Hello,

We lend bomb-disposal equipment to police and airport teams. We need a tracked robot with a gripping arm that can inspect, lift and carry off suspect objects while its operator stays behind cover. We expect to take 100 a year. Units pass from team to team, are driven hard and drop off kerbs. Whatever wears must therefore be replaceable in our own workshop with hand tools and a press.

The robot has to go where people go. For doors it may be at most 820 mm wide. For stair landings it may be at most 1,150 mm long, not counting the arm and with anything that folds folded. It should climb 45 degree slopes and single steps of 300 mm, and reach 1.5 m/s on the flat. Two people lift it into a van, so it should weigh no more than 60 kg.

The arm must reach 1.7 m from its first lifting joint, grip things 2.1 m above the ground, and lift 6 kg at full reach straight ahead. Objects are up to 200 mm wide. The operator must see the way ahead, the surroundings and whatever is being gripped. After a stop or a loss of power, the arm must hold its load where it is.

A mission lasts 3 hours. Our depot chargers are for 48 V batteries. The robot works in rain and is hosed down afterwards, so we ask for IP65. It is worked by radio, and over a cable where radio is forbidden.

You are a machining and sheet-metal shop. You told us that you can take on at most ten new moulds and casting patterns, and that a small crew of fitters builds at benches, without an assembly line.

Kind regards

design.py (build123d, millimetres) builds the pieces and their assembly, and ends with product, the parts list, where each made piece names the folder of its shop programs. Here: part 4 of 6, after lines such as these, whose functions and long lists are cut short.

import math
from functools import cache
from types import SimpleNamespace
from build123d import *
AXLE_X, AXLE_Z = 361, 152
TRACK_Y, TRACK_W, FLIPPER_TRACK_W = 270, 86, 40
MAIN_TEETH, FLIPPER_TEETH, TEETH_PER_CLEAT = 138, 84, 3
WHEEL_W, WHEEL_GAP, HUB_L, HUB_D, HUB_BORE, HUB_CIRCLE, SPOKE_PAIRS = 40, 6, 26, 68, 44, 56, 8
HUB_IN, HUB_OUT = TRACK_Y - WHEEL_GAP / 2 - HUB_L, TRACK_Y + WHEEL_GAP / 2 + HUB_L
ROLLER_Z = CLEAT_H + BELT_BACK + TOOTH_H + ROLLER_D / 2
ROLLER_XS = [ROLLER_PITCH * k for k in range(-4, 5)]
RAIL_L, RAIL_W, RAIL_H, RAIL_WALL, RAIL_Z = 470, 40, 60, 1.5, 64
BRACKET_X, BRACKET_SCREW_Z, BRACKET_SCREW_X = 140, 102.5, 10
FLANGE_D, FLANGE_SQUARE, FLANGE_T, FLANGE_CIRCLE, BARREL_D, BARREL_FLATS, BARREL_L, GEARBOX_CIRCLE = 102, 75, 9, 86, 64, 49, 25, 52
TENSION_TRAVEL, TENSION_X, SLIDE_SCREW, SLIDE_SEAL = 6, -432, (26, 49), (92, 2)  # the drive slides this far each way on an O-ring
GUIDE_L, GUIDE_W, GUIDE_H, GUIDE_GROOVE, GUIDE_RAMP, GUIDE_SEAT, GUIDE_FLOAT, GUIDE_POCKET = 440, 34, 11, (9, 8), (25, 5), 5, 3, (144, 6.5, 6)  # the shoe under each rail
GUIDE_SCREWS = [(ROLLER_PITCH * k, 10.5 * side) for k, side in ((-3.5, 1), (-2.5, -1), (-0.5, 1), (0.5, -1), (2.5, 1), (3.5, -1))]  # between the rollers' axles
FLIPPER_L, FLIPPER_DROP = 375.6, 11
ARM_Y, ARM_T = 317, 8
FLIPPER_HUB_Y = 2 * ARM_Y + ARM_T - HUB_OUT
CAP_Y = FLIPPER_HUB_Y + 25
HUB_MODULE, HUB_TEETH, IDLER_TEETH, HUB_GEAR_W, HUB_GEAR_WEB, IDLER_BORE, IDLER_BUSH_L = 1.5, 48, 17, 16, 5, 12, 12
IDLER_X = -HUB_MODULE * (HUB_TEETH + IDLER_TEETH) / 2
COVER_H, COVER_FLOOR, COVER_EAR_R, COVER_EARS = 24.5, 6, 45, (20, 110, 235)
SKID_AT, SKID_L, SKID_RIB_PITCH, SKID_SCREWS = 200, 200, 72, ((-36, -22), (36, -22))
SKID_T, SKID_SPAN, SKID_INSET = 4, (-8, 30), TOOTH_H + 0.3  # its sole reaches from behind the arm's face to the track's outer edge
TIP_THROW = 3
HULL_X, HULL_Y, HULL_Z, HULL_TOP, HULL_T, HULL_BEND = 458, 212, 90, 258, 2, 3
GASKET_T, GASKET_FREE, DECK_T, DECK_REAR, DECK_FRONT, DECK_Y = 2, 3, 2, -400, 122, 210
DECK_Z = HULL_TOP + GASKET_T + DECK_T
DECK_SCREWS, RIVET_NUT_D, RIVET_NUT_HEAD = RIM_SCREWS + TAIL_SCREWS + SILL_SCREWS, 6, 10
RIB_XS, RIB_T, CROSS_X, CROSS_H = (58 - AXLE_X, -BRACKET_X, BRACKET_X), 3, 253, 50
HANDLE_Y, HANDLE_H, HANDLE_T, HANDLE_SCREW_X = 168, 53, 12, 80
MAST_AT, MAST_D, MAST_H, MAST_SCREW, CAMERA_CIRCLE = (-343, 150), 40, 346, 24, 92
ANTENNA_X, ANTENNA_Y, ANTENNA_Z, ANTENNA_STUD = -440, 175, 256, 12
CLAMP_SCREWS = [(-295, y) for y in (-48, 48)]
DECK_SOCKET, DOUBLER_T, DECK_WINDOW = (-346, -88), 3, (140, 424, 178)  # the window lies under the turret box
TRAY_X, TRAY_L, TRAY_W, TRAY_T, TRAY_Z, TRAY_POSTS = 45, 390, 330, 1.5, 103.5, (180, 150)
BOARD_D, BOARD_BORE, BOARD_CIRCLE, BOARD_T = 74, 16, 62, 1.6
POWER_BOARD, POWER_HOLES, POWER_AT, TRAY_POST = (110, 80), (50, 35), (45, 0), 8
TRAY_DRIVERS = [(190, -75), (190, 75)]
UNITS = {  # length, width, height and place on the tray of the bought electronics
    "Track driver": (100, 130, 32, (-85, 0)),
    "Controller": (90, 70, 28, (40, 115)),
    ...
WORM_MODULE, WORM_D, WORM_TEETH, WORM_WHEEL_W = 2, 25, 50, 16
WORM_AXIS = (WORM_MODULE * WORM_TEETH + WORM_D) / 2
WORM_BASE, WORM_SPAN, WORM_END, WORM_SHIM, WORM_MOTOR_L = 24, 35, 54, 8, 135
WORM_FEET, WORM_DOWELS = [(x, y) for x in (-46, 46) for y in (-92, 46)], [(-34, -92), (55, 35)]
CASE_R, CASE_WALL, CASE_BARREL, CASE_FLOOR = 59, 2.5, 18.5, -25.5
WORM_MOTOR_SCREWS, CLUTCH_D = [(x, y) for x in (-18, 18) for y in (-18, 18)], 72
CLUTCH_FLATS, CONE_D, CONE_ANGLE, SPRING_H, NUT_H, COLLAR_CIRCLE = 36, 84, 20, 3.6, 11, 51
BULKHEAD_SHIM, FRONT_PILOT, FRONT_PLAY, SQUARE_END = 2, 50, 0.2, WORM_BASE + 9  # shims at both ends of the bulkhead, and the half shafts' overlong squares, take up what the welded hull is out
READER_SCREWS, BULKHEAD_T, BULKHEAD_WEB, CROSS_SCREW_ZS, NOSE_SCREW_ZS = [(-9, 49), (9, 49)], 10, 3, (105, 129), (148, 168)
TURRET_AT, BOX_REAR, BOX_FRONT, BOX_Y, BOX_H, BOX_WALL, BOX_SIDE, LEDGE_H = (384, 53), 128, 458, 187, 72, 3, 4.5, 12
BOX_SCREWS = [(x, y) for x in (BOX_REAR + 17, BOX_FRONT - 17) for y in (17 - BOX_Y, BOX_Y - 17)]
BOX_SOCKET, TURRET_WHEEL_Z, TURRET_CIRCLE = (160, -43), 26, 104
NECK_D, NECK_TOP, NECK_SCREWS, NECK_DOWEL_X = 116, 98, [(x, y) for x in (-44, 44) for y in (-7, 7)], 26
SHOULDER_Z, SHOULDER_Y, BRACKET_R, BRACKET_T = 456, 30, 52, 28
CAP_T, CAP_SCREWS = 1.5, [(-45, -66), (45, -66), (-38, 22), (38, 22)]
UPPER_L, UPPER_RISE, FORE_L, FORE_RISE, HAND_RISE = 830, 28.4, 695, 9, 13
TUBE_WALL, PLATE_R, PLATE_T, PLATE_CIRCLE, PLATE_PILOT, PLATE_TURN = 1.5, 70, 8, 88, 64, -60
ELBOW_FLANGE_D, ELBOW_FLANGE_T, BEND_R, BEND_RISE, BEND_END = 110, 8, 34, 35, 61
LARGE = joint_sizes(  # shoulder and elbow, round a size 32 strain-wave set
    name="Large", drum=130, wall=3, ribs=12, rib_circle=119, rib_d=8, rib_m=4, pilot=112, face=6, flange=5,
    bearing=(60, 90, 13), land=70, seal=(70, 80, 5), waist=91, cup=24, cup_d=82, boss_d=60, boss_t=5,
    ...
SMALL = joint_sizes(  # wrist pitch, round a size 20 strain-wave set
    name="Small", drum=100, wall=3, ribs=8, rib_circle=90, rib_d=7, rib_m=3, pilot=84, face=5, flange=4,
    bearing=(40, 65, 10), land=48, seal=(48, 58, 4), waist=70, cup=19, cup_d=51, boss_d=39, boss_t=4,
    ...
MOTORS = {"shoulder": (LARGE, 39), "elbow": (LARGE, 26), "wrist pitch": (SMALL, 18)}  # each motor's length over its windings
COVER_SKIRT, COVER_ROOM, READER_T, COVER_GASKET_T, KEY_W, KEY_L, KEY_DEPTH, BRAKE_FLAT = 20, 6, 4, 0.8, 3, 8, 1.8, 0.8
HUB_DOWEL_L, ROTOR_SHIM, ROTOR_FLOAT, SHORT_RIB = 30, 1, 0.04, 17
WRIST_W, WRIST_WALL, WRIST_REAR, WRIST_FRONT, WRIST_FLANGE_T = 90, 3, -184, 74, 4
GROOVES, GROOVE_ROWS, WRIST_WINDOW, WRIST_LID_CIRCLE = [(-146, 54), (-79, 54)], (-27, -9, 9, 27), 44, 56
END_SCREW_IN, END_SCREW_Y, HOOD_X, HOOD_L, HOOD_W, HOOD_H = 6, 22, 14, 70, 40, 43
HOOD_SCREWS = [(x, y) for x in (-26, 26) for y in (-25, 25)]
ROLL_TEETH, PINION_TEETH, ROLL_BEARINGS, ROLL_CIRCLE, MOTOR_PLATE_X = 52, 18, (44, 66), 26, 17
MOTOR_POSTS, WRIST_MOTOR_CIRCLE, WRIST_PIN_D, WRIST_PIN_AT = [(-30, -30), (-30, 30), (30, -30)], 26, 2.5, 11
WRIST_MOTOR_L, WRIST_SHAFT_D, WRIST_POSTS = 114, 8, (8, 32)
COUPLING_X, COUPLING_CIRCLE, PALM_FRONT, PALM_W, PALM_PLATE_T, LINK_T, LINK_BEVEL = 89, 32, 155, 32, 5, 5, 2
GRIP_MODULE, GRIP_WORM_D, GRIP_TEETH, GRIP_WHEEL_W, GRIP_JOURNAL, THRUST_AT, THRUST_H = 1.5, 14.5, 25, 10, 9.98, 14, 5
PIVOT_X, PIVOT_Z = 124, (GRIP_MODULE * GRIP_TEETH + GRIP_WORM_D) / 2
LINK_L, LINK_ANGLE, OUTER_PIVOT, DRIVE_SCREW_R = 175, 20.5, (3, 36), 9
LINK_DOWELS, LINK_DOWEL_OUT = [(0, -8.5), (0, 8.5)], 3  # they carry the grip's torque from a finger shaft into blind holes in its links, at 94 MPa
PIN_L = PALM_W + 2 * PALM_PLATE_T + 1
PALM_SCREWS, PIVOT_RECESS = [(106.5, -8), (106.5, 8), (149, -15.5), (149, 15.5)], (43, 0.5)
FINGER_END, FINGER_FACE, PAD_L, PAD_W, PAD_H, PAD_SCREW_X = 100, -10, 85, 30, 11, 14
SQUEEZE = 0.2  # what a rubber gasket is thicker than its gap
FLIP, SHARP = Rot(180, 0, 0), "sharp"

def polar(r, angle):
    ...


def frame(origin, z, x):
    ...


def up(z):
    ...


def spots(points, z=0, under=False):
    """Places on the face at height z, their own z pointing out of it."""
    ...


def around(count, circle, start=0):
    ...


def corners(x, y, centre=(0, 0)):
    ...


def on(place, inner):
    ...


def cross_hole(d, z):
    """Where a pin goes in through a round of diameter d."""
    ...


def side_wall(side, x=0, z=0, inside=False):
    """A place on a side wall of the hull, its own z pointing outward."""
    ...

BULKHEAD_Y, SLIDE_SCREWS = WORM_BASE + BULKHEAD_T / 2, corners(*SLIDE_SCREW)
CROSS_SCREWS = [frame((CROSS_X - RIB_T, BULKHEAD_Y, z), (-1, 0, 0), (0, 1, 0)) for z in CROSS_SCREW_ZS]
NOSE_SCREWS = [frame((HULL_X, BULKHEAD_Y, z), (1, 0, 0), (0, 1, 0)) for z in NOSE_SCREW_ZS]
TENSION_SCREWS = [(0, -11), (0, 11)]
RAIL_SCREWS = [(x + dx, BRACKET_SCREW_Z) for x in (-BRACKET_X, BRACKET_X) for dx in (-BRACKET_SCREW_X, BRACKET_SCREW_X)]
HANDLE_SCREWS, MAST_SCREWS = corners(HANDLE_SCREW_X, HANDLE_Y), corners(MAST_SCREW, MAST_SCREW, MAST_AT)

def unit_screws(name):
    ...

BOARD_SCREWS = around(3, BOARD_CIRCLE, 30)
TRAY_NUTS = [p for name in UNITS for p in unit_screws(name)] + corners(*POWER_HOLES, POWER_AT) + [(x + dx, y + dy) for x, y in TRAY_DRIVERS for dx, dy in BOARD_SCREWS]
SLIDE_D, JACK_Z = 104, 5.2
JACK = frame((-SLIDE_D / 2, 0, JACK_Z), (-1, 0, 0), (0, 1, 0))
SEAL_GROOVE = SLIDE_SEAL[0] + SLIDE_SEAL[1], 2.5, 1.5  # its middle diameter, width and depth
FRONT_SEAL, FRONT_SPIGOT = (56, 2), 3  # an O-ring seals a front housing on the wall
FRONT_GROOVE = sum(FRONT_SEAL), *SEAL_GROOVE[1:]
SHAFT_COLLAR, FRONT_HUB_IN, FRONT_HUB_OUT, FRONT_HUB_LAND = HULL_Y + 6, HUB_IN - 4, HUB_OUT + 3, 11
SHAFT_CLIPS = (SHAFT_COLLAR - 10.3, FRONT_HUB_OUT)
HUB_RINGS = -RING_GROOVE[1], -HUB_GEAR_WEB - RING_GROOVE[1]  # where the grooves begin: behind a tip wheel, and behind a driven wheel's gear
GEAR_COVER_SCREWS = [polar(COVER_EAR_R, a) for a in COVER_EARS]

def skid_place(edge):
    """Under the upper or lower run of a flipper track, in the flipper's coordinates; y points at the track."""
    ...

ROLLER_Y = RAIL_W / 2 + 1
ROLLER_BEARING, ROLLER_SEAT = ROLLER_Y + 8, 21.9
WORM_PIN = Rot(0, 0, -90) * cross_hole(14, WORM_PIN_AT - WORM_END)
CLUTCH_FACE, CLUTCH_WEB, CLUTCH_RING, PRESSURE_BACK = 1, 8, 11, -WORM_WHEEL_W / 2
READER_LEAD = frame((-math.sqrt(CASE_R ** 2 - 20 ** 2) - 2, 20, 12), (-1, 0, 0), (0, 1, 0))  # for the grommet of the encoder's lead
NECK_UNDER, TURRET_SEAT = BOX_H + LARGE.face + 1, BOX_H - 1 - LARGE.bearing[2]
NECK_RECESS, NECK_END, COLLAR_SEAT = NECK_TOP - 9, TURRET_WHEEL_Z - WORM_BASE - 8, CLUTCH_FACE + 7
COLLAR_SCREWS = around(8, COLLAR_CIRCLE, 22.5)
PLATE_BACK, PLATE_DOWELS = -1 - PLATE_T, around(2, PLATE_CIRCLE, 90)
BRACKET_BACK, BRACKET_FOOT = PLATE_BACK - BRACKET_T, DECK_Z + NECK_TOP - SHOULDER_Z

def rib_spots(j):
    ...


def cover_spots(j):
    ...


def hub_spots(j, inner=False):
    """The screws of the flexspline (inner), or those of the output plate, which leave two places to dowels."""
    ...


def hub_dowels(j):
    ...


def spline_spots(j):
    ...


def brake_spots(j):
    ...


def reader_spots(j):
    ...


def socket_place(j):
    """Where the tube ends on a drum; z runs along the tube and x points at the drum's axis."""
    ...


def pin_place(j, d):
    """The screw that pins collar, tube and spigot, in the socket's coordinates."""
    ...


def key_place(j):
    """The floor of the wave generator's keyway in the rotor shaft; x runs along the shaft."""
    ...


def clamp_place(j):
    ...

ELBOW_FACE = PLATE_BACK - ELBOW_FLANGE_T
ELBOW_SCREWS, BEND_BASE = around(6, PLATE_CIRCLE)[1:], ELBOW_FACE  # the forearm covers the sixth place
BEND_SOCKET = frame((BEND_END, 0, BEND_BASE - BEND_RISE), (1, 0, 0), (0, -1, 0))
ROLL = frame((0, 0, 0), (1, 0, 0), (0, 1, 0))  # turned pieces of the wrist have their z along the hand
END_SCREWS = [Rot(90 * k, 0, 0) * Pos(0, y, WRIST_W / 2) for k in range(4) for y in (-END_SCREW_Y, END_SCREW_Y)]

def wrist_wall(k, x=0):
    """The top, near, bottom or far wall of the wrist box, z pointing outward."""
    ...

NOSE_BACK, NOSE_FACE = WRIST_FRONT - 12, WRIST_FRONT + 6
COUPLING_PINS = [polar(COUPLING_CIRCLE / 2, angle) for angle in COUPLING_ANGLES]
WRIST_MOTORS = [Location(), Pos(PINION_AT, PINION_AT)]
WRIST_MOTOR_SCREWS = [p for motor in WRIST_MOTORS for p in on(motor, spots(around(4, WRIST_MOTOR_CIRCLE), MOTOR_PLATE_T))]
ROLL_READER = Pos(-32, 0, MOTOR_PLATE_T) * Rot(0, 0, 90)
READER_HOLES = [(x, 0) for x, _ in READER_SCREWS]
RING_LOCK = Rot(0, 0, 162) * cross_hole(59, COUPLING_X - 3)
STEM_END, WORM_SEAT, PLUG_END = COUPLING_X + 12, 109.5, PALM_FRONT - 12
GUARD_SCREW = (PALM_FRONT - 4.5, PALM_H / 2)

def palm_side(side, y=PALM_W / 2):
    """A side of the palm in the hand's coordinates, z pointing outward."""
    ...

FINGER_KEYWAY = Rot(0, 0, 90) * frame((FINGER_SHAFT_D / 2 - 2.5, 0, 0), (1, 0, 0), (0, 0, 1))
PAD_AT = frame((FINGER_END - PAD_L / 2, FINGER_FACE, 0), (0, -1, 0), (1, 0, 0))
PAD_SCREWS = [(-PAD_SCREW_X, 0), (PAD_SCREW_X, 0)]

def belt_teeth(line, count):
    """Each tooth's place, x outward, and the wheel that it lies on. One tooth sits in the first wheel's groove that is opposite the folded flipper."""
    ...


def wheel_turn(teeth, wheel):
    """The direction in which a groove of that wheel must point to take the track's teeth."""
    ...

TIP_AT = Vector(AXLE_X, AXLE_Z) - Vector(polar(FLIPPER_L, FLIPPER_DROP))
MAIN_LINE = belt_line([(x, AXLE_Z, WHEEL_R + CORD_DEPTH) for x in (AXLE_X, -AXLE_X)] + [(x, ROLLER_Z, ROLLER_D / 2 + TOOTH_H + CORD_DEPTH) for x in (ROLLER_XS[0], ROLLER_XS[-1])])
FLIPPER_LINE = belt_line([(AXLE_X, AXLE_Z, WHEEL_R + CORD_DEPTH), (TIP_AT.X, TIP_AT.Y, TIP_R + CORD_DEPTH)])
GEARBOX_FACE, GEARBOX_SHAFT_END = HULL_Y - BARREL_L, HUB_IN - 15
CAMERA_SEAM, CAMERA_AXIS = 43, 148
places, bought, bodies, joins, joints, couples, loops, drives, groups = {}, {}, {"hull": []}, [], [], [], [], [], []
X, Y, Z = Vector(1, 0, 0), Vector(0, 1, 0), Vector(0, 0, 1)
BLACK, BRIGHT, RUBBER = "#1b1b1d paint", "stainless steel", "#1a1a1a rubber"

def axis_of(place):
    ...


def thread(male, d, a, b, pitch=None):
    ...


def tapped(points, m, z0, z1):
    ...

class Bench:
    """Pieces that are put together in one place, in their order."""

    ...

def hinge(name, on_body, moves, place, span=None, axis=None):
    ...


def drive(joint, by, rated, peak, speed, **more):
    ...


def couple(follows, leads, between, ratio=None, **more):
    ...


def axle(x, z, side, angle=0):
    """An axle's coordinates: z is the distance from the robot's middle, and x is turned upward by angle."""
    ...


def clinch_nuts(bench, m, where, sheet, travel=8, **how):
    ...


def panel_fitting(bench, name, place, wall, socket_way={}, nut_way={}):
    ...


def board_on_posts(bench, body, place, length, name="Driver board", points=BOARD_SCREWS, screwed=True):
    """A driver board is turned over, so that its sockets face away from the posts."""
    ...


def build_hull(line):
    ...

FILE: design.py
def build_clutch(bench, body, place, flats_place):
    """The worm wheel between a fixed and a sprung cone; returns its name. Running in the grease, it slips at 2 x 0.1 x 10.5 kN x 41 mm / sin 20, about 250 N m."""
    wheel = bench.put("Worm wheel", body, place * Rot(0, 0, -90), 50, -1)
    bench.put("Pressure plate", body, flats_place, 40, -1)
    bench.put("Disc spring", body, place * up(PRESSURE_BACK - SPRING_H), 40, -1)
    bench.put("Clutch nut", body, place * up(PRESSURE_BACK - SPRING_H - NUT_H), 30, -1)
    return wheel


def build_reader(bench, body, place, length=12):
    bench.put("Encoder head", body, place, 30)
    bench.screws("Cap", 3, length, body, on(place, spots(READER_HOLES, 6)))


def worm_axis(place):
    return place * frame((0, -WORM_AXIS, 0), (1, 0, 0), (0, 1, 0))


def build_gear_case(bench, joint, place, base, wheel):
    """The case goes over the wheel at place and is dowelled to its base; then the worm is screwed in through the wheel's teeth."""
    case, turning, along, lead = Bench(f"{joint} gear case"), f"{joint} worm", worm_axis(place), math.pi * WORM_MODULE
    seat = case.put("Gear case", "hull", place)
    case.bearing("7002", along * up(WORM_SPAN), "hull", turning, -1, 110, seat)
    if joint == "flippers":
        case.bearing("6807", place * up(-WORM_BASE - 7), "hull", joint, 1, 65, seat)
    else:
        case.put("Neck seal", "hull", place * up(-WORM_BASE - 7), 65, join=(seat, "press"))
    case.put("Lead grommet", "hull", place * READER_LEAD * up(-6.5), 20, join=(seat, "press"))
    bench.put("Dowel 6x16", "hull", on(place, spots(WORM_DOWELS, WORM_BASE - 6)), 70, -1, (base, "press"))
    bench.add(case, -axis_of(place), 70)
    bench.screws("Cap", 5, 14, "hull", on(place, spots(WORM_FEET, CASE_BARREL, True)))
    worm = bench.put("Worm", turning, along, path=[list(axis_of(along) * -7 * lead), list(axis_of(along) * -60)], lead=lead, at=list(along.position))
    bench.bearing("7002", along * up(-WORM_SPAN - 9), "hull", turning, -1, 30, seat)
    bench.put("Peel shim", "hull", along * up(-WORM_SPAN - 9 - WORM_SHIM), 20, -1)  # peeled until the motor's pilot just preloads the two bearings
    hinge(turning, "hull", turning, along)
    couple(turning, joint, [worm, wheel], -WORM_TEETH)


def build_worm_motor(bench, joint, place, rise):
    unit, turning, along = Bench(f"{joint} gearmotor"), f"{joint} worm", worm_axis(place)
    motor = unit.unit([("Worm gearmotor", "hull", along * up(-WORM_END)), ("Worm gearmotor shaft", turning, along * up(-WORM_END) * Rot(0, 0, -90))], Z, 0)
    unit.put("Large spring pin", turning, along * WORM_PIN * up(-14), 25, join=(motor[1], "press"))
    bench.add(unit, path=[[-24, 0, 0], [0, 0, rise]])
    bench.screws("Cap", 4, 12, "hull", on(along, spots(WORM_MOTOR_SCREWS, -WORM_END - 5, True)), path=[[-WORM_MOTOR_L - 15, 0, 0], [0, 0, rise]])
    drive(joint, motor, 170, 250, 19)  # 0.48 N m x 25 at 90 per cent, x 50 at 32 per cent; the clutch sets the peak


def build_flipper_drive(line):
    box, place = Bench("flipper gearbox"), axle(AXLE_X, AXLE_Z, 1)
    bulkhead = box.put("Bulkhead", "hull", place * up(WORM_BASE))
    box.bearing("6807", place * up(WORM_BASE), "hull", "flippers", -1, 20, bulkhead)
    build_reader(box, "hull", place * Pos(0, READER_SCREWS[0][1], WORM_BASE) * Rot(0, 180, 0))
    clutch = Bench("flipper clutch")
    hub = clutch.put("Clutch hub", "flippers", axle(AXLE_X, AXLE_Z, 1, FLIPPER_DROP))
    clutch.put("Clutch encoder ring", "flippers", place * up(CLUTCH_RING), 30, join=(hub, "glue"))
    wheel = build_clutch(clutch, "flippers", place, places["Clutch hub"][0])
    box.add(clutch, -Y, 40)
    hinge("flippers", "hull", "flippers", place, (0, 240))
    build_gear_case(box, "flippers", place, bulkhead, wheel)
    line.add(box, path=[[0, 0, CROSS_H + 1], [-40, 0, 0], [0, 0, 200]])
    # With a mandrel through both side walls and the clutch hub, each shim is peeled to its gap.
    line.put("Bulkhead shim", "hull", on_top(CROSS_SCREWS, -RIB_T - BULKHEAD_SHIM) + on_top(NOSE_SCREWS, -HULL_T - BULKHEAD_SHIM), way=Y,
             path=[[0, 20, 0], [0, 0, CROSS_H], [-60, 0, 0], [0, 0, 200]])
    line.screws("Cap", 6, 16, "hull", CROSS_SCREWS, path=[[-25, 0, 0], [0, 0, 200]])
    line.screws("Button", 6, 16, "hull", NOSE_SCREWS, under="Sealing ring")
    build_worm_motor(line, "flippers", place, 200)


def build_rollers(line, side, name):
    rail, place = Bench(f"{name} roller rail"), Pos(0, side * TRACK_Y, RAIL_Z)
    tube = rail.put("Rail", "hull", place)
    rail.put("Rail bracket", "hull", [Pos(x, side * HULL_Y, RAIL_Z + RAIL_H / 2) * Rot(0, 0, 90 - 90 * side) for x in (-BRACKET_X, BRACKET_X)], 30, join=(tube, "weld"))
    under = place * up(-RAIL_H / 2)
    rail.put("Rivet nut", "hull", on(under, spots(GUIDE_SCREWS, under=True)), 20, join=(tube, "crimp"))
    rail.put("Track guide", "hull", under, 20, -1)
    rail.screws("Button", 4, 10, "hull", on(under, spots(GUIDE_SCREWS, -GUIDE_SEAT, True)))
    rail.put("Roller axle", "hull", [axle(x, ROLLER_Z, side) * up(TRACK_Y) for x in ROLLER_XS], 70, join=(tube, "press"))
    for row, way in (("outer", Location()), ("inner", FLIP)):
        ends = [axle(x, ROLLER_Z, side) * up(TRACK_Y) * way for x in ROLLER_XS]
        for k, end in enumerate(ends):
            body = f"{name} {row} roller {k + 1}"
            rail.bearing("608", end * up(ROLLER_BEARING), body, "hull", 1, 20, rail.put("Roller", body, end * up(ROLLER_Y), 25))
            hinge(body, "hull", body, end * up(ROLLER_BEARING), axis=Y)
        rail.screws("Button", 5, 10, "hull", on_top(ends, ROLLER_BEARING + 7), bright=True)
    line.add(rail, Y * side, 100)
    line.screws("Cap", 6, 16, "hull", [side_wall(side, x, z, True) * FLIP for x, z in RAIL_SCREWS], under="Sealing ring",
                path=[[0, -29 * side, 0], [0, 0, 80], [0, -30 * side, 0], [60, 0, 0], [0, 0, 200]])


def on_top(where, z):
    return [place * up(z) for place in where]


def inner_wheel(bench, body, place, way):
    return bench.put("Wheel", body, place * up(TRACK_Y - WHEEL_GAP / 2) * FLIP, 90, way)


def outer_wheel(bench, body, place, way):
    """Back to back with the inner one. Sleeves take the screws' force and pin both wheels, so that no nylon is under preload."""
    bench.put("Wheel spacer", body, place * up(TRACK_Y - WHEEL_GAP / 2), 60, way)
    wheel = bench.put("Wheel", body, place * up(TRACK_Y + WHEEL_GAP / 2), 60, way)
    bench.put("Long sleeve", body, on(place, spots(around(6, HUB_CIRCLE), HUB_IN)), 80)
    return wheel


def build_main_track(line, side, name):
    out, rear, front = Y * side, f"{name} track", f"{name} front wheel"
    fixed, turning = axle(-AXLE_X, AXLE_Z, side), axle(-AXLE_X, AXLE_Z, side, wheel_turn(belt_teeth(MAIN_LINE, MAIN_TEETH), 1))
    housing = Bench(f"{name} rear housing")
    seat = housing.put("Rear housing", "hull", fixed * up(HULL_Y))
    housing.bearing("6905", fixed * up(HULL_Y), "hull", rear, 1, 20, seat)
    housing.bearing("6905", fixed * up(HULL_Y - 19), "hull", rear, -1, 25, seat)
    housing.put("Slide seal", "hull", fixed * up(HULL_Y + SEAL_GROOVE[2] / 2), 35, -1)
    line.add(housing, out, 40)
    line.screws("Cap", 6, 20, "hull", on(fixed, spots(SLIDE_SCREWS, HULL_Y + FLANGE_T)), under="Washer")
    block = side_wall(side, TENSION_X, AXLE_Z)
    line.put("Tension block", "hull", block, 20)
    line.screws("Button", 5, 12, "hull", on(block, spots(TENSION_SCREWS, -HULL_T, True)), under="Sealing ring", inside=(80, -50 * side))
    line.screws("Cap", 5, 40, "hull", block * Pos(SLIDE_D / 2 - 6) * JACK)
    motor = line.unit([("Track gearmotor", "hull", fixed), ("Track gearmotor shaft", rear, turning)], -out, 60, inside=(25, 0))
    cap = Bench(f"{name} seal cap")
    cap.put("Axle seal", "hull", fixed * up(HULL_Y + FLANGE_T), 15, -1, (cap.put("Seal cap", "hull", fixed * up(HULL_Y + FLANGE_T)), "press"))
    line.add(cap, out, 20)
    line.screws("Countersunk", 5, 50, "hull", on(fixed, spots(around(4, GEARBOX_CIRCLE, 45), HULL_Y + FLANGE_T + 8)))
    rear_axle = line.put("Rear axle", rear, turning)
    line.put("End cap", rear, turning * up(HUB_IN - 12), 80)
    line.screws("Countersunk", 6, 20, rear, turning * up(HUB_IN - 7.8))
    inner_wheel(line, rear, turning, out)
    hinge(rear, "hull", rear, fixed * up(TRACK_Y), axis=Y)
    drive(rear, motor, 35, 60, 880)  # 1.27 N m x 30, at 92 per cent, where a slope of 45 degrees asks 31; 4400 rpm on the flat
    sprocket = turning

    fixed, flipper, turning = axle(AXLE_X, AXLE_Z, side), axle(AXLE_X, AXLE_Z, side, 180 + FLIPPER_DROP), axle(AXLE_X, AXLE_Z, side, FLIPPER_DROP)
    half = Bench(f"{name} half shaft")
    seat = half.put("Front housing", "hull", fixed * up(HULL_Y))
    half.bearing("6905", fixed * up(HULL_Y - FRONT_SPIGOT), "hull", "flippers", -1, 20, seat)
    half.put("Front seal", "hull", fixed * up(HULL_Y + FRONT_GROOVE[2] / 2), 15, -1)
    half.put("Axle seal", "hull", fixed * up(HULL_Y + 9), 15, join=(seat, "press"))
    shaft = half.put("Flipper shaft", "flippers", flipper, 240)
    half.put("Circlip", "flippers", flipper * up(SHAFT_CLIPS[0]), 220, -1, (shaft, "snap"))
    line.add(half, out, 220)
    line.screws("Cap", 6, 10, "hull", on(fixed, spots(around(4, FLANGE_CIRCLE, 45), HULL_Y - HULL_T, True)), under="Sealing ring", inside=(0, -50 * side))
    pair = Bench(f"{name} front wheels")
    hub = pair.put("Front hub", front, turning * up(FRONT_HUB_IN))
    pair.bearing("6805", turning * up(FRONT_HUB_IN), front, "flippers", -1, 15, hub)
    pair.bearing("6805", turning * up(FRONT_HUB_OUT - 7), front, "flippers", 1, 15, hub)
    inner_wheel(pair, front, turning, out)
    front_wheel = outer_wheel(pair, front, turning, out)
    pair.put("Hub seal", front, turning * up(HUB_OUT - 4.5), 25, join=(front_wheel, "press"))
    gear = pair.put("Hub gear", front, turning * up(HUB_OUT), 25)
    pair.screws("Countersunk", 5, 70, front, on(turning, spots(around(6, HUB_CIRCLE), FRONT_HUB_IN, True)))
    line.add(pair, out, 150)
    line.put("Circlip", "flippers", flipper * up(SHAFT_CLIPS[1]), 80, 1, (shaft, "snap"))
    build_rollers(line, side, name)
    # The endless track is hung slack round front wheels and rollers. Its bight is then pushed sideways onto the inner rear wheel, with the drive slid forward, so that no lug has to climb a rim.
    belt = line.put("Main track", "hull", axle(0, 0, -1) * up(-side * TRACK_Y), in_place="wound")
    rear_wheel = outer_wheel(line, rear, sprocket, out)
    line.put("Hub ring", rear, sprocket * up(HUB_OUT), 30)
    line.screws("Cap", 5, 70, rear, on(sprocket, spots(around(6, HUB_CIRCLE), HUB_OUT + 4)))
    line.put("Hub plug", rear, sprocket * up(HUB_OUT + 4), 30, join=(rear_axle, "press"))
    hinge(front, "flippers", front, fixed * up(TRACK_Y), axis=Y)
    couple(front, rear, [front_wheel, rear_wheel], belt=belt)
    return gear, rear_wheel


def build_flipper(line, side, name, main_gear):
    out, idler_body, wheel_body, tip_body = Y * side, f"{name} idler", f"{name} flipper wheel", f"{name} tip wheel"
    flipper, turning = axle(AXLE_X, AXLE_Z, side, 180 + FLIPPER_DROP), axle(AXLE_X, AXLE_Z, side, FLIPPER_DROP)
    arm, plate = Bench(f"{name} flipper"), flipper * up(ARM_Y)
    arm.put("Arm hub", "flippers", flipper, 40, -1, (arm.put("Flipper arm", "flippers", plate), "press"))
    arm.put("Tip axle", "flippers", plate * Pos(FLIPPER_L, 0, ARM_T), 20)
    arm.screws("Countersunk", 8, 20, "flippers", plate * Pos(FLIPPER_L, TIP_THROW) * FLIP)
    for edge in (1, -1):
        arm.put("Skid", "flippers", plate * skid_place(edge), 20)
        arm.screws("Button", 5, 12, "flippers", on(plate * skid_place(edge), spots(SKID_SCREWS, SKID_T)))
    cover = arm.put("Gear cover", "flippers", plate * FLIP, 20)
    arm.screws("Cap", 4, 25, "flippers", on(plate * FLIP, spots(GEAR_COVER_SCREWS, COVER_H - 5.5)))
    pin = arm.put("Dowel 8x55", "flippers", plate * Pos(IDLER_X, 0, ARM_T / 2 - 27.5), 60, join=(cover, "press"))
    bushed, idler_at = Bench(idler_body), flipper * Pos(IDLER_X, 0, HUB_OUT)
    idler = bushed.put("Idler", idler_body, idler_at * Rot(0, 0, 180))
    bushed.put("Idler bush", idler_body, [idler_at, idler_at * up(FLIPPER_HUB_Y - HUB_OUT) * FLIP], 20, -1, (idler, "press"))
    arm.add(bushed, out, 60)
    arm.put("Gear cover", "flippers", plate * up(ARM_T), 40, join=(pin, "press"))
    arm.screws("Cap", 4, 25, "flippers", on(plate * up(ARM_T), spots(GEAR_COVER_SCREWS, COVER_H - 5.5)))
    line.add(arm, out, 90)
    line.put("Shaft spacer", "flippers", plate * up(ARM_T), 60)
    tip = axle(TIP_AT.X, TIP_AT.Y, side, wheel_turn(belt_teeth(FLIPPER_LINE, FLIPPER_TEETH), 1))
    wheels = []
    for piece, body, place in (("Wheel", wheel_body, turning), ("Tip wheel", tip_body, tip)):
        bench = Bench(body)
        wheels.append(bench.put(piece, body, place * up(FLIPPER_HUB_Y + HUB_L) * FLIP))
        hub = bench.put("Flipper hub", body, place * up(FLIPPER_HUB_Y), 40, join=(wheels[-1], "press"))
        bench.bearing("6904", place * up(FLIPPER_HUB_Y), body, "flippers", -1, 30, hub)
        bench.put("Bearing spacer", "flippers", place * up(FLIPPER_HUB_Y + 9), 30)
        bench.bearing("6904", place * up(FLIPPER_HUB_Y + 16), body, "flippers", 1, 20, hub)
        if body == wheel_body:
            bench.put("Hub seal", body, place * up(FLIPPER_HUB_Y + 4.5) * FLIP, 25, join=(wheels[-1], "press"))
            gear = bench.put("Hub gear", body, place * up(FLIPPER_HUB_Y) * FLIP, 25)
            bench.put("Snap ring", body, place * up(FLIPPER_HUB_Y + HUB_RINGS[1]), 30, -1, (hub, "snap"))
            bench.put("Short sleeve", body, on(place, spots(around(6, HUB_CIRCLE), FLIPPER_HUB_Y)), 40)
            bench.screws("Button", 5, 35, body, on(place, spots(around(6, HUB_CIRCLE), FLIPPER_HUB_Y + HUB_L)))
        else:
            bench.put("Snap ring", body, place * up(FLIPPER_HUB_Y + HUB_RINGS[0]), 30, -1, (hub, "snap"))
        line.add(bench, out, 60)
        line.put("End cap", "flippers", place * up(CAP_Y), 20)
        line.screws("Countersunk", 6, 16, "flippers", place * up(CAP_Y + 4.2))
        hinge(body, "flippers", body, place * up(FLIPPER_HUB_Y), axis=Y)
    belt = line.put("Flipper track", "flippers", axle(0, 0, -1) * up(-side * (FLIPPER_HUB_Y + HUB_L - WHEEL_W / 2)), in_place="wound")  # endless too, and levered on with the tip axle turned in
    hinge(idler_body, "flippers", idler_body, flipper * Pos(IDLER_X, 0, ARM_Y), axis=Y)
    couple(idler_body, f"{name} front wheel", [idler, main_gear], -HUB_TEETH / IDLER_TEETH)
    couple(wheel_body, idler_body, [gear, idler], -IDLER_TEETH / HUB_TEETH)
    couple(tip_body, wheel_body, wheels[::-1], belt=belt)


def build_electronics(line):
    tray, top = Bench("electronics tray"), up(TRAY_Z)
    clinch_nuts(tray, 3, spots(TRAY_NUTS, TRAY_Z - TRAY_T, True), tray.put("Tray", "hull", top))
    for name, (*_, centre) in UNITS.items():
        tray.put(name, "hull", top * Pos(*centre), 20)
        tray.screws("Button", 3, 6, "hull", spots(unit_screws(name), TRAY_Z + 2))
    board_on_posts(tray, "hull", top * Pos(*POWER_AT), TRAY_POST, "Power board", corners(*POWER_HOLES))
    for centre in TRAY_DRIVERS:
        board_on_posts(tray, "hull", top * Pos(*centre), TRAY_POST)
    line.add(tray, path=[[0, 0, 6], [-150, 0, 0], [0, 0, 200]])
    line.screws("Button", 4, 8, "hull", spots(corners(*TRAY_POSTS, (TRAY_X, 0)), TRAY_Z))


def build_deck(line):
    deck, under = Bench("deck"), DECK_Z - DECK_T
    sheet = deck.put("Deck", "hull", up(DECK_Z))
    clinch_nuts(deck, 5, spots(MAST_SCREWS, under - DOUBLER_T, True), deck.put("Mast doubler", "hull", up(under), 20, -1, (sheet, "glue")))
    deck.put("Mast grommet", "hull", Pos(*MAST_AT, under), 20, -1)
    deck.put("Handle", "hull", [frame((0, y, DECK_Z), (0, -1, 0), (1, 0, 0)) for y in (-HANDLE_Y, HANDLE_Y)], 20, Z)
    deck.screws("Button", 6, 16, "hull", spots(HANDLE_SCREWS, under, True), under="Sealing ring")
    deck.put("Tie mount", "hull", spots(CLAMP_SCREWS, under, True), 20)
    deck.screws("Button", 4, 8, "hull", spots(CLAMP_SCREWS, DECK_Z))
    panel_fitting(deck, "Accessory socket", Pos(*DECK_SOCKET, DECK_Z), DECK_T)
    line.put("Deck gasket", "hull", up(HULL_TOP - (GASKET_FREE - GASKET_T) / 2), 20)
    line.add(deck, Z, 50)
    line.screws("Button", 4, 10, "hull", spots(DECK_SCREWS, DECK_Z))


def build_mast(line):
    mast, foot = Bench("mast"), Pos(*MAST_AT, DECK_Z)
    tube = mast.put("Mast tube", "hull", foot * up(4), 20, join=(mast.put("Mast foot", "hull", foot), "weld"))
    mast.put("Mast flange", "hull", foot * up(MAST_H), 20, join=(tube, "weld"))
    line.add(mast, Z, 20)
    for k in (1, -1):
        line.screws("Cap", 5, 20, "hull", on(foot, spots([(-MAST_SCREW, k * MAST_SCREW), (MAST_SCREW, k * MAST_SCREW)], 8)), path=[[0, 0, 90], [0, 80 * k, 0]])
    top = foot * up(MAST_H)
    tilt = top * frame((0, 0, CAMERA_AXIS), (0, -1, 0), (1, 0, 0))
    base, yoke, head = line.unit([("Camera base", "hull", top), ("Camera yoke", "camera yoke", top), ("Camera head", "camera head", tilt)], Z, 30)
    line.screws("Cap", 5, 14, "hull", on(top, spots(around(4, CAMERA_CIRCLE, 45), -6, True)))
    hinge("pan", "hull", "camera yoke", top)
    hinge("tilt", "camera yoke", "camera head", tilt, (-40, 90))
    drive("pan", [base, yoke], 1.5, 3, 60, brake=False)
    drive("tilt", [yoke, head], 1.5, 3, 40, brake=False)
    for name, side, high in (("Whip", -1, 42), ("Rod", 1, 122)):
        line.put(f"{name} antenna base", "hull", Pos(ANTENNA_X, side * ANTENNA_Y, ANTENNA_Z), 20)
        line.put(f"{name} antenna", "hull", Pos(ANTENNA_X, side * ANTENNA_Y, ANTENNA_Z + high), 20)


SHOULDER = frame((TURRET_AT[0], SHOULDER_Y, SHOULDER_Z), (0, -1, 0), (1, 0, 0))
SHOULDER_DRUM = SHOULDER * Rot(0, 0, 180 - UPPER_RISE)
ELBOW_DRUM = SHOULDER_DRUM * Pos(UPPER_L, 0, 2 * LARGE.middle) * Rot(0, 180, 0)
ELBOW = frame(ELBOW_DRUM.position, (0, 1, 0), (polar(1, FORE_RISE)[0], 0, polar(1, FORE_RISE)[1]))
WRIST_DRUM = ELBOW * Pos(FORE_L, -SMALL.offset, BEND_BASE - BEND_RISE + SMALL.middle) * Rot(0, 180, 0)
WRIST = frame(WRIST_DRUM.position, (0, -1, 0), (polar(1, HAND_RISE)[0], 0, polar(1, HAND_RISE)[1]))
HAND = WRIST * up(-1 - WRIST_FLANGE_T - WRIST_W / 2) * Rot(-90, 0, 0)
JOINT_CASES = (LARGE, SHOULDER_DRUM, "upper arm"), (LARGE, ELBOW_DRUM, "upper arm"), (SMALL, WRIST_DRUM, "forearm")


def build_turret(line):
    box, deck = Bench("turret"), up(DECK_Z)
    axis = deck * Pos(*TURRET_AT)
    wheel_place = axis * up(TURRET_WHEEL_Z)
    casting = box.put("Turret box", "hull", deck)
    panel_fitting(box, "Accessory socket", deck * Pos(*BOX_SOCKET, BOX_H), BOX_WALL)
    box.bearing("RB6013", axis * up(TURRET_SEAT), "hull", "turret", 1, 25)
    ring = box.put("Turret ring", "hull", axis * up(BOX_H + LARGE.face) * FLIP, 15, -1)
    box.put("Large seal", "hull", axis * up(BOX_H + 1), 15, join=(ring, "press"))
    box.screws("Countersunk", 4, 16, "hull", on(axis, spots(around(8, TURRET_CIRCLE, 22.5), BOX_H + LARGE.face)))
    post = Bench("shoulder post")
    neck = post.put("Neck", "turret", axis)
    post.put("Dowel 6x16", "turret", on(axis, spots([(-NECK_DOWEL_X, 0), (NECK_DOWEL_X, 0)], NECK_TOP - 8)), 15, join=(neck, "press"))
    upright = Bench("shoulder bracket")
    upright.put("Cable grip", "turret", axis * up(NECK_TOP + 1), 20, -1, (upright.put("Shoulder bracket", "turret", SHOULDER), "press"))
    post.add(upright, Z, 20)
    post.screws("Cap", 6, 20, "turret", on(axis, spots(NECK_SCREWS, NECK_RECESS, True)))
    box.add(post, Z, 90)
    build_reader(box, "hull", wheel_place * Pos(0, READER_SCREWS[0][1], WORM_BASE) * Rot(0, 180, 0))
    collar = Bench("turret cone")
    collar.put("Clutch encoder ring", "turret", wheel_place * up(CLUTCH_RING), 30, 1, (collar.put("Clutch collar", "turret", wheel_place), "glue"))
    box.add(collar, -Z, 70)
    box.screws("Cap", 4, 30, "turret", on(wheel_place, spots(COLLAR_SCREWS, COLLAR_SEAT, True)))
    wheel = build_clutch(box, "turret", wheel_place, wheel_place)
    hinge("turret", "hull", "turret", axis, (-170, 170))
    build_gear_case(box, "turret", wheel_place, casting, wheel)
    build_worm_motor(box, "turret", wheel_place, -80)
    line.add(box, Z, 30)
    line.screws("Cap", 6, 25, "hull", spots(BOX_SCREWS, DECK_Z + LEDGE_H), bright=True)

def build_joint(j, joint, case, output, case_body, output_body, rating):
    """A drum with its cartridge, still open. case places what turns with the drum, output what turns with the hub."""
    size, spin, large = j.name, f"{joint} rotor", j is LARGE
    ball, wide = "6804" if large else "6702", j.rotor_bearing[2]
    cartridge, shaft, motor, whole = (Bench(f"{joint} {part}") for part in ("cartridge", "rotor shaft", "motor", "joint"))
    cartridge.put(f"{size} gear housing", case_body, case)
    cartridge.bearing("RB6013" if large else "RB4010", case * up(j.seat), case_body, output_body, -1, 25)
    hub = cartridge.put(f"{size} output hub", output_body, output)
    cartridge.put(f"{size} conduit", output_body, output, 60, join=(hub, "press"))
    cartridge.bearing(ball, output * up(j.boss_top - wide), output_body, spin, 1, 125, hub)
    # Two dowels run from the flexspline through the hub into the output plate. At 300 MPa they bear 400 N m in a large joint and 115 in the small one; the screws' friction adds 350 and 75.
    cartridge.put(f"Dowel {j.hub_m}x{HUB_DOWEL_L}", output_body, on(output, spots(hub_dowels(j), j.boss_top - HUB_DOWEL_L)), 40, -1, (hub, "press"))
    cup = cartridge.put(f"{size} flexspline", output_body, output, 125)
    cartridge.screws("Cap", j.hub_m, 16 if large else 12, output_body, on(output, spots(hub_spots(j, True), j.boss_top)))
    cartridge.put(f"{size} circular spline", case_body, case, 100)
    rotor_shaft_copy = shaft.put(f"{size} rotor shaft", spin, case)
    shaft.put("Key", spin, case * key_place(j), 15)
    wave = shaft.put(f"{size} wave generator", spin, case * up(j.spline + 1), 50, -1, (rotor_shaft_copy, "glue"))  # retaining compound takes its thrust
    coils_at = case * up(j.rear_wall - 1 - MOTORS[joint][1])
    magnets = shaft.put(f"{joint.capitalize()} rotor", spin, coils_at * up(2), 80, 1, (rotor_shaft_copy, "glue"))
    # The shim is peeled to the measured stack, so that the rotor floats by 0.02 to 0.07, and stuck to its shoulder with retaining compound.
    shaft.put(f"{size} rotor shim", spin, case * up(j.rear_wall - ROTOR_SHIM - ROTOR_FLOAT), 45, join=(rotor_shaft_copy, "glue"))
    cartridge.add(shaft, axis_of(case), 125)
    housing = motor.put(f"{size} motor housing", case_body, case)
    motor.bearing(ball, case * up(j.rear_wall), case_body, spin, -1, 60, housing)
    coils = motor.put(f"{joint.capitalize()} stator", case_body, coils_at, 50, -1, (housing, "glue"))
    cartridge.add(motor, axis_of(case), 85)
    cartridge.screws("Cap", j.spline_m, 30 if large else 45, case_body, on(case, spots(spline_spots(j), j.spline_top + 5 if large else j.back)))
    disc = cartridge.unit([(f"{size} brake", case_body, case * up(j.back)), (f"{size} brake disc", spin, case * up(j.back + 0.5))], axis_of(case), 30)[1]
    joins.append([disc, rotor_shaft_copy, "glue"])
    cartridge.put(f"{size} rotor encoder ring", spin, case * up(j.brake_top + 0.3), 15, join=(rotor_shaft_copy, "glue"))
    cartridge.put(f"{size} output encoder ring", output_body, case * up(j.brake_top + 2.6), 15, join=(f"{size} conduit-{len(places[f'{size} conduit'])}", "glue"))
    if large:
        cartridge.screws("Cap", 3, 25, case_body, on(case, spots(brake_spots(j), j.brake_top)))
    cartridge.put(f"{size} encoder reader", case_body, case * up(j.brake_top), 15)
    cartridge.screws("Countersunk", 3, 10 if large else 25, case_body, on(case, spots(reader_spots(j), j.brake_top + READER_T)))
    board_on_posts(cartridge, case_body, case * up(j.back + j.post_on), j.post)
    whole.put(f"{size} drum", case_body, case)
    whole.add(cartridge, -axis_of(case), 155)
    whole.put(f"{size} seal", case_body, case, 15, -1, (whole.put(f"{size} bearing ring", case_body, case, 15, -1), "press"))
    whole.screws("Countersunk", j.rib_m, 20 if large else 16, case_body, on(case, spots(rib_spots(j), under=True)))
    plate = whole.put("Joint plate" if large else "Wrist flange", output_body, output, 20, -1)
    whole.put(f"{size} cable bush", output_body, output * up(-6 if large else -8), 20, -1, (plate, "press"))
    if large:
        whole.screws("Cap", 6, 20, output_body, on(output, spots(hub_spots(j), PLATE_BACK + 8.5, True)))
        whole.put("Dowel 6x12", output_body, on(output, spots(PLATE_DOWELS, PLATE_BACK - 4.5)), 20, -1, (plate, "press"))
    hinge(spin, case_body, spin, case)
    couple(spin, joint, [wave, cup], 160 if joint == "shoulder" else -160, unit=True)
    drive(joint, [coils, magnets], *rating)
    return whole


def close_joint(bench, j, case, body):
    """The cover goes on last, when all leads are plugged in."""
    top = j.end + COVER_GASKET_T + COVER_SKIRT
    bench.put(f"{j.name} cover gasket", body, case * up(j.end - SQUEEZE / 2), 15)
    bench.put(f"{j.name} cover", body, case * up(top), 30)
    bench.screws("Cap", j.rib_m, j.cover_screw, body, on(case, spots(cover_spots(j), top + 5.5)))


def build_link(name, j, body, first, first_socket, second, second_socket, spigots):
    """A tube bonded onto two spigots, on the bench that holds the first."""
    piece = "Upper tube" if j is LARGE else "Forearm tube"
    ends = [socket if Plane(socket).y_dir.Y < 0 else socket * up(j.collar) * FLIP for socket in (first_socket, second_socket)]
    pipe = Bench(f"{name} tube")
    tube = pipe.put(piece, body, first_socket)
    for socket, end in zip((first_socket, second_socket), ends):
        pipe.put(f"{j.name} collar", body, end, 40, -axis_of(socket), (tube, "clamp"))
    joins.extend([tube, spigot, "glue"] for spigot in spigots)
    first.add(pipe, axis_of(first_socket), j.spigot + 10)
    first.add(second, axis_of(first_socket), j.spigot + 10)
    for end in ends:
        first.screws("Cap", 5, 16, body, end * clamp_place(j) * up(-3), bright=True)
        first.screws("Button", 5, 10, body, end * pin_place(j, j.tube + 8))


WRIST_BOARDS = WRIST_REAR + 11 + WRIST_POSTS[0], WRIST_REAR + 11 + sum(WRIST_POSTS) + BOARD_T


def build_wrist(arm):
    roll, box_body = HAND * ROLL, "wrist box"
    forward, (rear, front) = axis_of(roll), ROLL_BEARINGS
    arm.put("Wrist box", box_body, HAND, 20, Y)
    arm.screws("Cap", 4, 25, box_body, on(HAND * wrist_wall(1), spots(hub_spots(SMALL), -WRIST_WALL, True)))
    nose, spindle, motors, end = (Bench(name) for name in ("wrist nose", "roll spindle", "wrist motors", "wrist end"))
    seat = nose.put("Wrist nose", box_body, roll)
    nose.bearing("6807", roll * up(front), box_body, "hand", 1, 45, seat)
    nose.bearing("6807", roll * up(rear), box_body, "hand", -1, 20, seat)
    nose.bearing("698", roll * WRIST_MOTORS[1] * up(rear), box_body, "roll pinion", -1, 20, seat)
    nose.put("Roll seal", box_body, roll * up(NOSE_FACE - 4), 30, join=(seat, "press"))
    shaft = spindle.put("Spindle", "hand", roll)
    spindle.bearing("6801", roll * up(COUPLING_X - 13), "hand", "grip worm", 1, 20, shaft)
    spindle.put("Dowel 4x16", "hand", on(roll, spots(COUPLING_PINS, COUPLING_X - 8)), 15, join=(shaft, "press"))
    spindle.put("Coupling ring", "hand", roll, 65, -1)
    nose.add(spindle, forward, 70)
    gear = nose.put("Roll gear", "hand", roll, 20, -1)
    nose.screws("Cap", 4, 16, "hand", on(roll, spots(around(4, ROLL_CIRCLE), rear - 7.5, True)))
    nose.put("Roll encoder ring", "hand", roll * up(rear - 14), 15, -1, (gear, "glue"))
    nose.put("Post M4x40", box_body, on(roll, spots(MOTOR_POSTS, NOSE_BACK, True)), 15)
    plate, pinion_place = roll * up(MOTOR_PLATE_X), roll * WRIST_MOTORS[1] * Rot(0, 0, 225)
    motors.put("Motor plate", box_body, plate)
    grip_motor, roll_motor = (motors.unit([("Wrist gearmotor", box_body, plate * at), ("Wrist gearmotor shaft", body, turned * up(MOTOR_PLATE_X))], -forward, 30)
                              for at, body, turned in zip(WRIST_MOTORS, ("grip worm", "roll pinion"), (roll * GRIP_WORM_TURN, pinion_place)))
    motors.screws("Countersunk", 3, 10, box_body, on(plate, WRIST_MOTOR_SCREWS))
    build_reader(motors, box_body, plate * ROLL_READER, 10)
    pinion = motors.put("Roll pinion", "roll pinion", pinion_place, 25)
    pin = cross_hole(-12, MOTOR_PLATE_X + WRIST_PIN_AT)
    motors.put("Small spring pin", "roll pinion", pinion_place * pin, 14, -1, (pinion, "press"))
    motors.put("Small spring pin", "grip worm", roll * GRIP_WORM_TURN * pin, 14, join=(motors.put("Grip shaft", "grip worm", roll * GRIP_WORM_TURN, 25), "press"))
    nose.add(motors, -forward, 80)
    nose.screws("Cap", 4, 12, box_body, on(plate, spots(MOTOR_POSTS, under=True)))
    arm.add(nose, forward, 170)
    for k in (0, 2):
        hood = HAND * wrist_wall(k, HOOD_X)
        arm.put("Wrist camera", box_body, hood, 20)
        arm.put("Camera hood", box_body, hood, 50)
        arm.screws("Button", 3, 6, box_body, on(hood, spots(HOOD_SCREWS, 3)))
    end.put("Wrist end", box_body, roll)
    board_on_posts(end, box_body, roll * up(WRIST_BOARDS[0] - WRIST_POSTS[0]), WRIST_POSTS[0], screwed=False)
    board_on_posts(end, box_body, roll * up(WRIST_BOARDS[1] - WRIST_POSTS[1]), WRIST_POSTS[1])
    arm.add(end, -forward, 80)  # every lead is 100 mm longer than its way, and is plugged in before the boards slide into the box
    arm.screws("Countersunk", 3, 8, box_body, on(HAND * Pos(WRIST_FRONT - END_SCREW_IN), END_SCREWS) + on(HAND * Pos(WRIST_REAR + END_SCREW_IN), END_SCREWS[::2]))
    arm.put("Wrist lid", box_body, HAND * wrist_wall(3), 15)
    arm.screws("Button", 3, 6, box_body, on(HAND * wrist_wall(3), spots(around(4, WRIST_LID_CIRCLE), 2)))
    hinge("wrist roll", box_body, "hand", roll, (-360, 360))
    hinge("roll pinion", box_body, "roll pinion", pinion_place)
    couple("roll pinion", "wrist roll", [pinion, gear], -ROLL_TEETH / PINION_TEETH)
    drive("wrist roll", roll_motor, 15, 22, 60)  # 7 N m x 52 / 18 is 20; the teeth bear 15
    drive("grip", grip_motor, 28, 40, 14, **{"with": "wrist roll"})  # half of 7 N m x 25, at 33 per cent with its journals: 160 N at each pad


# The worm stands with a groove at the upper wheel's nearest tooth.
GRIP_WORM_TURN = Rot(0, 0, 90 - GRIP_TEETH * ((LINK_ANGLE + 90) % (360 / GRIP_TEETH)))


def build_gripper(arm):
    tool, roll = Bench("gripper"), HAND * ROLL
    forward = axis_of(roll)
    palm = tool.put("Palm", "hand", roll)
    tool.put("Worm bush", "hand", roll * up(WORM_SEAT), 60, join=(palm, "press"))
    worm = tool.put("Grip worm", "grip worm", roll * up(PIVOT_X) * GRIP_WORM_TURN, 90)
    tool.unit([("Thrust washer", "grip worm", roll * up(PIVOT_X + THRUST_AT)), ("Thrust cage", "hand", roll * up(PIVOT_X + THRUST_AT + 1.1))], forward, 40)
    tool.put("Worm plug", "hand", roll, 40)
    hinge("grip worm", "hand", "grip worm", roll)
    sides = {"upper": HAND * palm_side(-1, 0), "lower": HAND * palm_side(1, 0)}  # y points away from the other finger
    inner = {name: side * Pos(PIVOT_X, PIVOT_Z) * Rot(0, 0, LINK_ANGLE) for name, side in sides.items()}
    outer = {name: side * Pos(PIVOT_X, PIVOT_Z) * Pos(*OUTER_PIVOT) * Rot(0, 0, LINK_ANGLE) for name, side in sides.items()}
    wheels = {}
    for name, half_turn in (("upper", 0), ("lower", 180)):
        away = Plane(sides[name]).y_dir
        keyed, link, at = Bench(f"{name} finger wheel"), f"{name} inner link", inner[name] * Rot(0, 0, half_turn)
        shaft = keyed.put("Finger shaft", link, at)
        keyed.put("Dowel 4x10", link, [p for end in (at, at * FLIP) for p in on(end, spots(LINK_DOWELS, PIN_L / 2 + LINK_DOWEL_OUT - 10))], 15, join=(shaft, "press"))
        keyed.put("Finger key", link, at * FINGER_KEYWAY, 15)
        wheels[name] = keyed.put("Finger wheel", link, at, 45, join=(shaft, "press"))
        tool.add(keyed, away, 30)
        tool.put("Wheel guard", "hand", sides[name], 45)
        tool.screws("Button", 3, 6, "hand", sides[name] * frame((GUARD_SCREW[0], GUARD_SCREW[1] + 2, 0), (0, 1, 0), (1, 0, 0)))
        tool.put("Outer link", f"{name} outer link", outer[name], 20, away)
    for k, name in ((1, "left"), (-1, "right")):
        cheek = Bench(f"{name} palm plate")
        plate = cheek.put("Palm plate", "hand", HAND * palm_side(k))
        cheek.put("Finger bush", "hand", on(HAND * palm_side(k), spots([(PIVOT_X, PIVOT_Z), (PIVOT_X, -PIVOT_Z)], under=True)), 15, join=(plate, "press"))
        tool.add(cheek, axis_of(HAND * palm_side(k)), 15)
        tool.screws("Countersunk", 4, 10, "hand", on(HAND * palm_side(k), spots(PALM_SCREWS, PALM_PLATE_T)))
    both_ends = lambda place, z=PIN_L / 2: [place * up(z), place * FLIP * up(z)]
    for name, side in sides.items():
        link, tip = f"{name} inner link", f"{name} finger"
        finger = inner[name] * Pos(LINK_L) * Rot(0, 0, -LINK_ANGLE)
        bench = Bench(tip)
        bench.put("Finger", tip, finger)
        bench.put("Pad", tip, finger * PAD_AT, 15)
        bench.screws("Countersunk", 4, 10, tip, on(finger * PAD_AT, spots(PAD_SCREWS, 5)))
        tool.add(bench, forward, 30)
        for body, place in (("hand", outer[name]), (tip, finger * Pos(*OUTER_PIVOT))):
            tool.put("Link pin", body, place, 50)
            tool.screws("Button", 5, 10, body, both_ends(place))
        tool.put("Link pin", link, [inner[name] * Pos(x) for x in (LINK_L / 2, LINK_L)], 50)
        tool.put("Inner link", link, both_ends(inner[name]), 15)
        tool.screws("Button", 5, 12, link, [p for x in (0, LINK_L / 2, LINK_L) for p in both_ends(inner[name] * Pos(x), PIN_L / 2 + LINK_T)])
        tool.screws("Button", 4, 12, link, both_ends(inner[name] * Pos(DRIVE_SCREW_R), PIN_L / 2 + LINK_T))
        closed = math.degrees(math.asin((PAD_H - FINGER_FACE - PIVOT_Z) / LINK_L))
        hinge("grip" if name == "upper" else link, "hand", link, inner[name], (closed - LINK_ANGLE, 42 - LINK_ANGLE) if name == "upper" else None)
        hinge(f"{name} outer link", "hand", f"{name} outer link", outer[name])
        hinge(tip, link, tip, finger)
        loops.append({"between": [tip, f"{name} outer link"], "at": list((finger * Pos(*OUTER_PIVOT)).position), "axis": [0, 1, 0]})
    couple("grip worm", "grip", [worm, wheels["upper"]], -GRIP_TEETH)
    couple("lower inner link", "grip worm", [wheels["lower"], worm], -1 / GRIP_TEETH)
    arm.add(tool, forward, 30)
    arm.screws("Set", 3, 6, "hand", roll * RING_LOCK)


def build_arm(line):
    hinge("shoulder", "turret", "upper arm", SHOULDER, (-12, 198), Y)
    hinge("elbow", "upper arm", "forearm", ELBOW, (-20, 190), -Y)
    hinge("wrist pitch", "forearm", "wrist box", WRIST, (-105, 105))
    upper = build_joint(LARGE, "shoulder", SHOULDER_DRUM, SHOULDER * Rot(0, 0, PLATE_TURN), "upper arm", "turret", (280, 480, 15))  # 2.7 N m x 160 at 72 per cent is 310; the reducer bears 280
    elbow = build_joint(LARGE, "elbow", ELBOW_DRUM, ELBOW, "upper arm", "forearm", (190, 480, 20))  # 1.65 N m x 160, at 72 per cent
    wrist = build_joint(SMALL, "wrist pitch", WRIST_DRUM, WRIST, "forearm", "wrist box", (34, 110, 30))  # 0.3 N m x 160, at 72 per cent
    build_link("upper arm", LARGE, "upper arm", upper, SHOULDER_DRUM * socket_place(LARGE), elbow, ELBOW_DRUM * socket_place(LARGE), ("Large drum-1", "Large drum-2"))
    line.add(upper, -Y, 20)
    line.screws("Cap", 6, 30, "turret", on(SHOULDER, spots(around(6, PLATE_CIRCLE), BRACKET_BACK + 6.2, True)))
    line.put("Bracket cap", "turret", SHOULDER * up(BRACKET_BACK), 15, -1)
    line.screws("Button", 3, 8, "turret", on(SHOULDER, spots(CAP_SCREWS, BRACKET_BACK - CAP_T, True)))
    fore = Bench("forearm")
    fore.put("Elbow bend", "forearm", ELBOW)
    build_link("forearm", SMALL, "forearm", fore, ELBOW * BEND_SOCKET, wrist, WRIST_DRUM * socket_place(SMALL), ("Elbow bend-1", "Small drum-1"))
    build_wrist(fore)
    line.add(fore, -Y, 20)
    line.screws("Countersunk", 6, 16, "forearm", on(ELBOW, spots(ELBOW_SCREWS, ELBOW_FACE, True)))
    for j, case, body in JOINT_CASES:
        close_joint(line, j, case, body)
    build_gripper(line)


def build_robot():
    line, drive_wheels = Bench(), []
    build_hull(line)
    build_flipper_drive(line)
    build_electronics(line)
    for side, name in ((1, "left"), (-1, "right")):
        gear, wheel = build_main_track(line, side, name)
        build_flipper(line, side, name, gear)
        drive_wheels.append([f"{name} track", wheel])
    build_deck(line)
    build_turret(line)
    build_arm(line)
    build_mast(line)
    return groups + line.steps, drive_wheels


def copies(name, piece):
    return [place * piece for place in places[name]]


def buy(title, grams, material="aluminium 6061-T6", finish=BLACK, **more):
    return {"bought": title, "grams": grams, "material": material, "finish": finish, **more}


def motor_parts(joint, torque, grams):
    j, length = MOTORS[joint]
    title = f"frameless brushless motor {j.stator[0]} x {length} mm, 48 V, {torque} N m"
    return {f"{joint.capitalize()} {part}": buy(title, g, "electrical steel M270-35A", finish) for part, g, finish in zip(("stator", "rotor"), grams, ("copper", "steel"))}


def joint_parts(j, gear_size, holds, watts, grams):
    """What is bought for one size of joint."""
    reducer, stop = f"high-torque strain wave reducer component set, size {gear_size}, 160:1, with two pin holes in its flexspline", f"spring-applied friction brake {j.brake_d} mm, {holds} N m, 48 V {watts} W"
    names = ("flexspline", "circular spline", "wave generator", "brake", "brake disc")
    parts = {f"{j.name} {n}": buy(title, g, "alloy steel 42CrMo4", "steel") for n, title, g in zip(names, [reducer] * 3 + [stop] * 2, grams)}
    if j.post_on:
        parts[f"{j.name} brake"]["threads"] = tapped(reader_spots(j) + BOARD_SCREWS, 3, j.brake_t, j.brake_t - 8)
    parts[f"{j.name} cable bush"] = buy("split cable bush for three leads", 2, "rubber EPDM", RUBBER)
    parts[f"{j.name} rotor shim"] = buy(f"laminated shim ring for a {j.rotor_bearing[0]} mm shaft, 1.5 thick in leaves of 0.05, peeled to about 1", 0.5, "stainless steel 304", BRIGHT)
    parts[f"{j.name} seal"] = buy("lip seal %d x %d x %d" % j.seal, j.land // 8, "rubber NBR", RUBBER)
    parts[f"{j.name} rotor encoder ring"] = buy(f"magnetic encoder ring, {j.rotor_bearing[0]} mm bore", 4, "stainless steel 430", "steel")
    parts[f"{j.name} output encoder ring"] = buy(f"absolute magnetic encoder ring, {j.conduit[0]} mm bore", 5, "stainless steel 430", "steel")
    parts[f"{j.name} encoder reader"] = buy(f"twin-track encoder reader {j.reader_d + 2} mm, 3.3 V", 8, "PBT-GF30", "green plastic")
    return parts


def panel_thread():
    return [thread(True, 22, (0, 0, 0), (0, 0, -12), 1)]


def post_threads(m, length):
    return [thread(True, m, (0, 0, 0), (0, 0, -2 * m)), thread(False, m, (0, 0, length), (0, 0, max(length - 9, 1.5)))]


def antenna_threads(high):
    return [thread(True, 12, (0, 0, 0), (0, 0, -ANTENNA_STUD)), thread(False, 10, (0, 0, high), (0, 0, high - 12), 1)]


TRACK_MOTOR = "brushless motor 48 V 400 W with right-angle gearhead 30:1, Hall sensors and power-off brake"
WORM_MOTOR = "brushless motor 42 mm, 48 V 200 W, with gearhead 25:1, Hall sensors and power-off brake"
WRIST_MOTOR = "brushless motor 32 mm, 48 V 60 W, with gearhead 132:1, Hall sensors and power-off brake"
MAST_CAMERA = "pan-tilt servo head with zoom camera, 12 V 18 W, IP66, with slip ring"
BOUGHT = {
    "Main track": buy("corded rubber track, toothed belt 86 x 2264 with 46 cleats", 2250, "rubber NR", RUBBER),
    "Flipper track": buy("corded rubber track, toothed belt 40 x 1378 with 28 cleats", 600, "rubber NR", RUBBER),
    "Track gearmotor": buy(TRACK_MOTOR, 2150, threads=tapped(around(4, GEARBOX_CIRCLE, 45), 5, GEARBOX_FACE, GEARBOX_FACE - 11)),
    "Track gearmotor shaft": buy(TRACK_MOTOR, 55, "alloy steel 42CrMo4", "steel", threads=tapped([(0, 0)], 6, GEARBOX_SHAFT_END, GEARBOX_SHAFT_END - 16)),
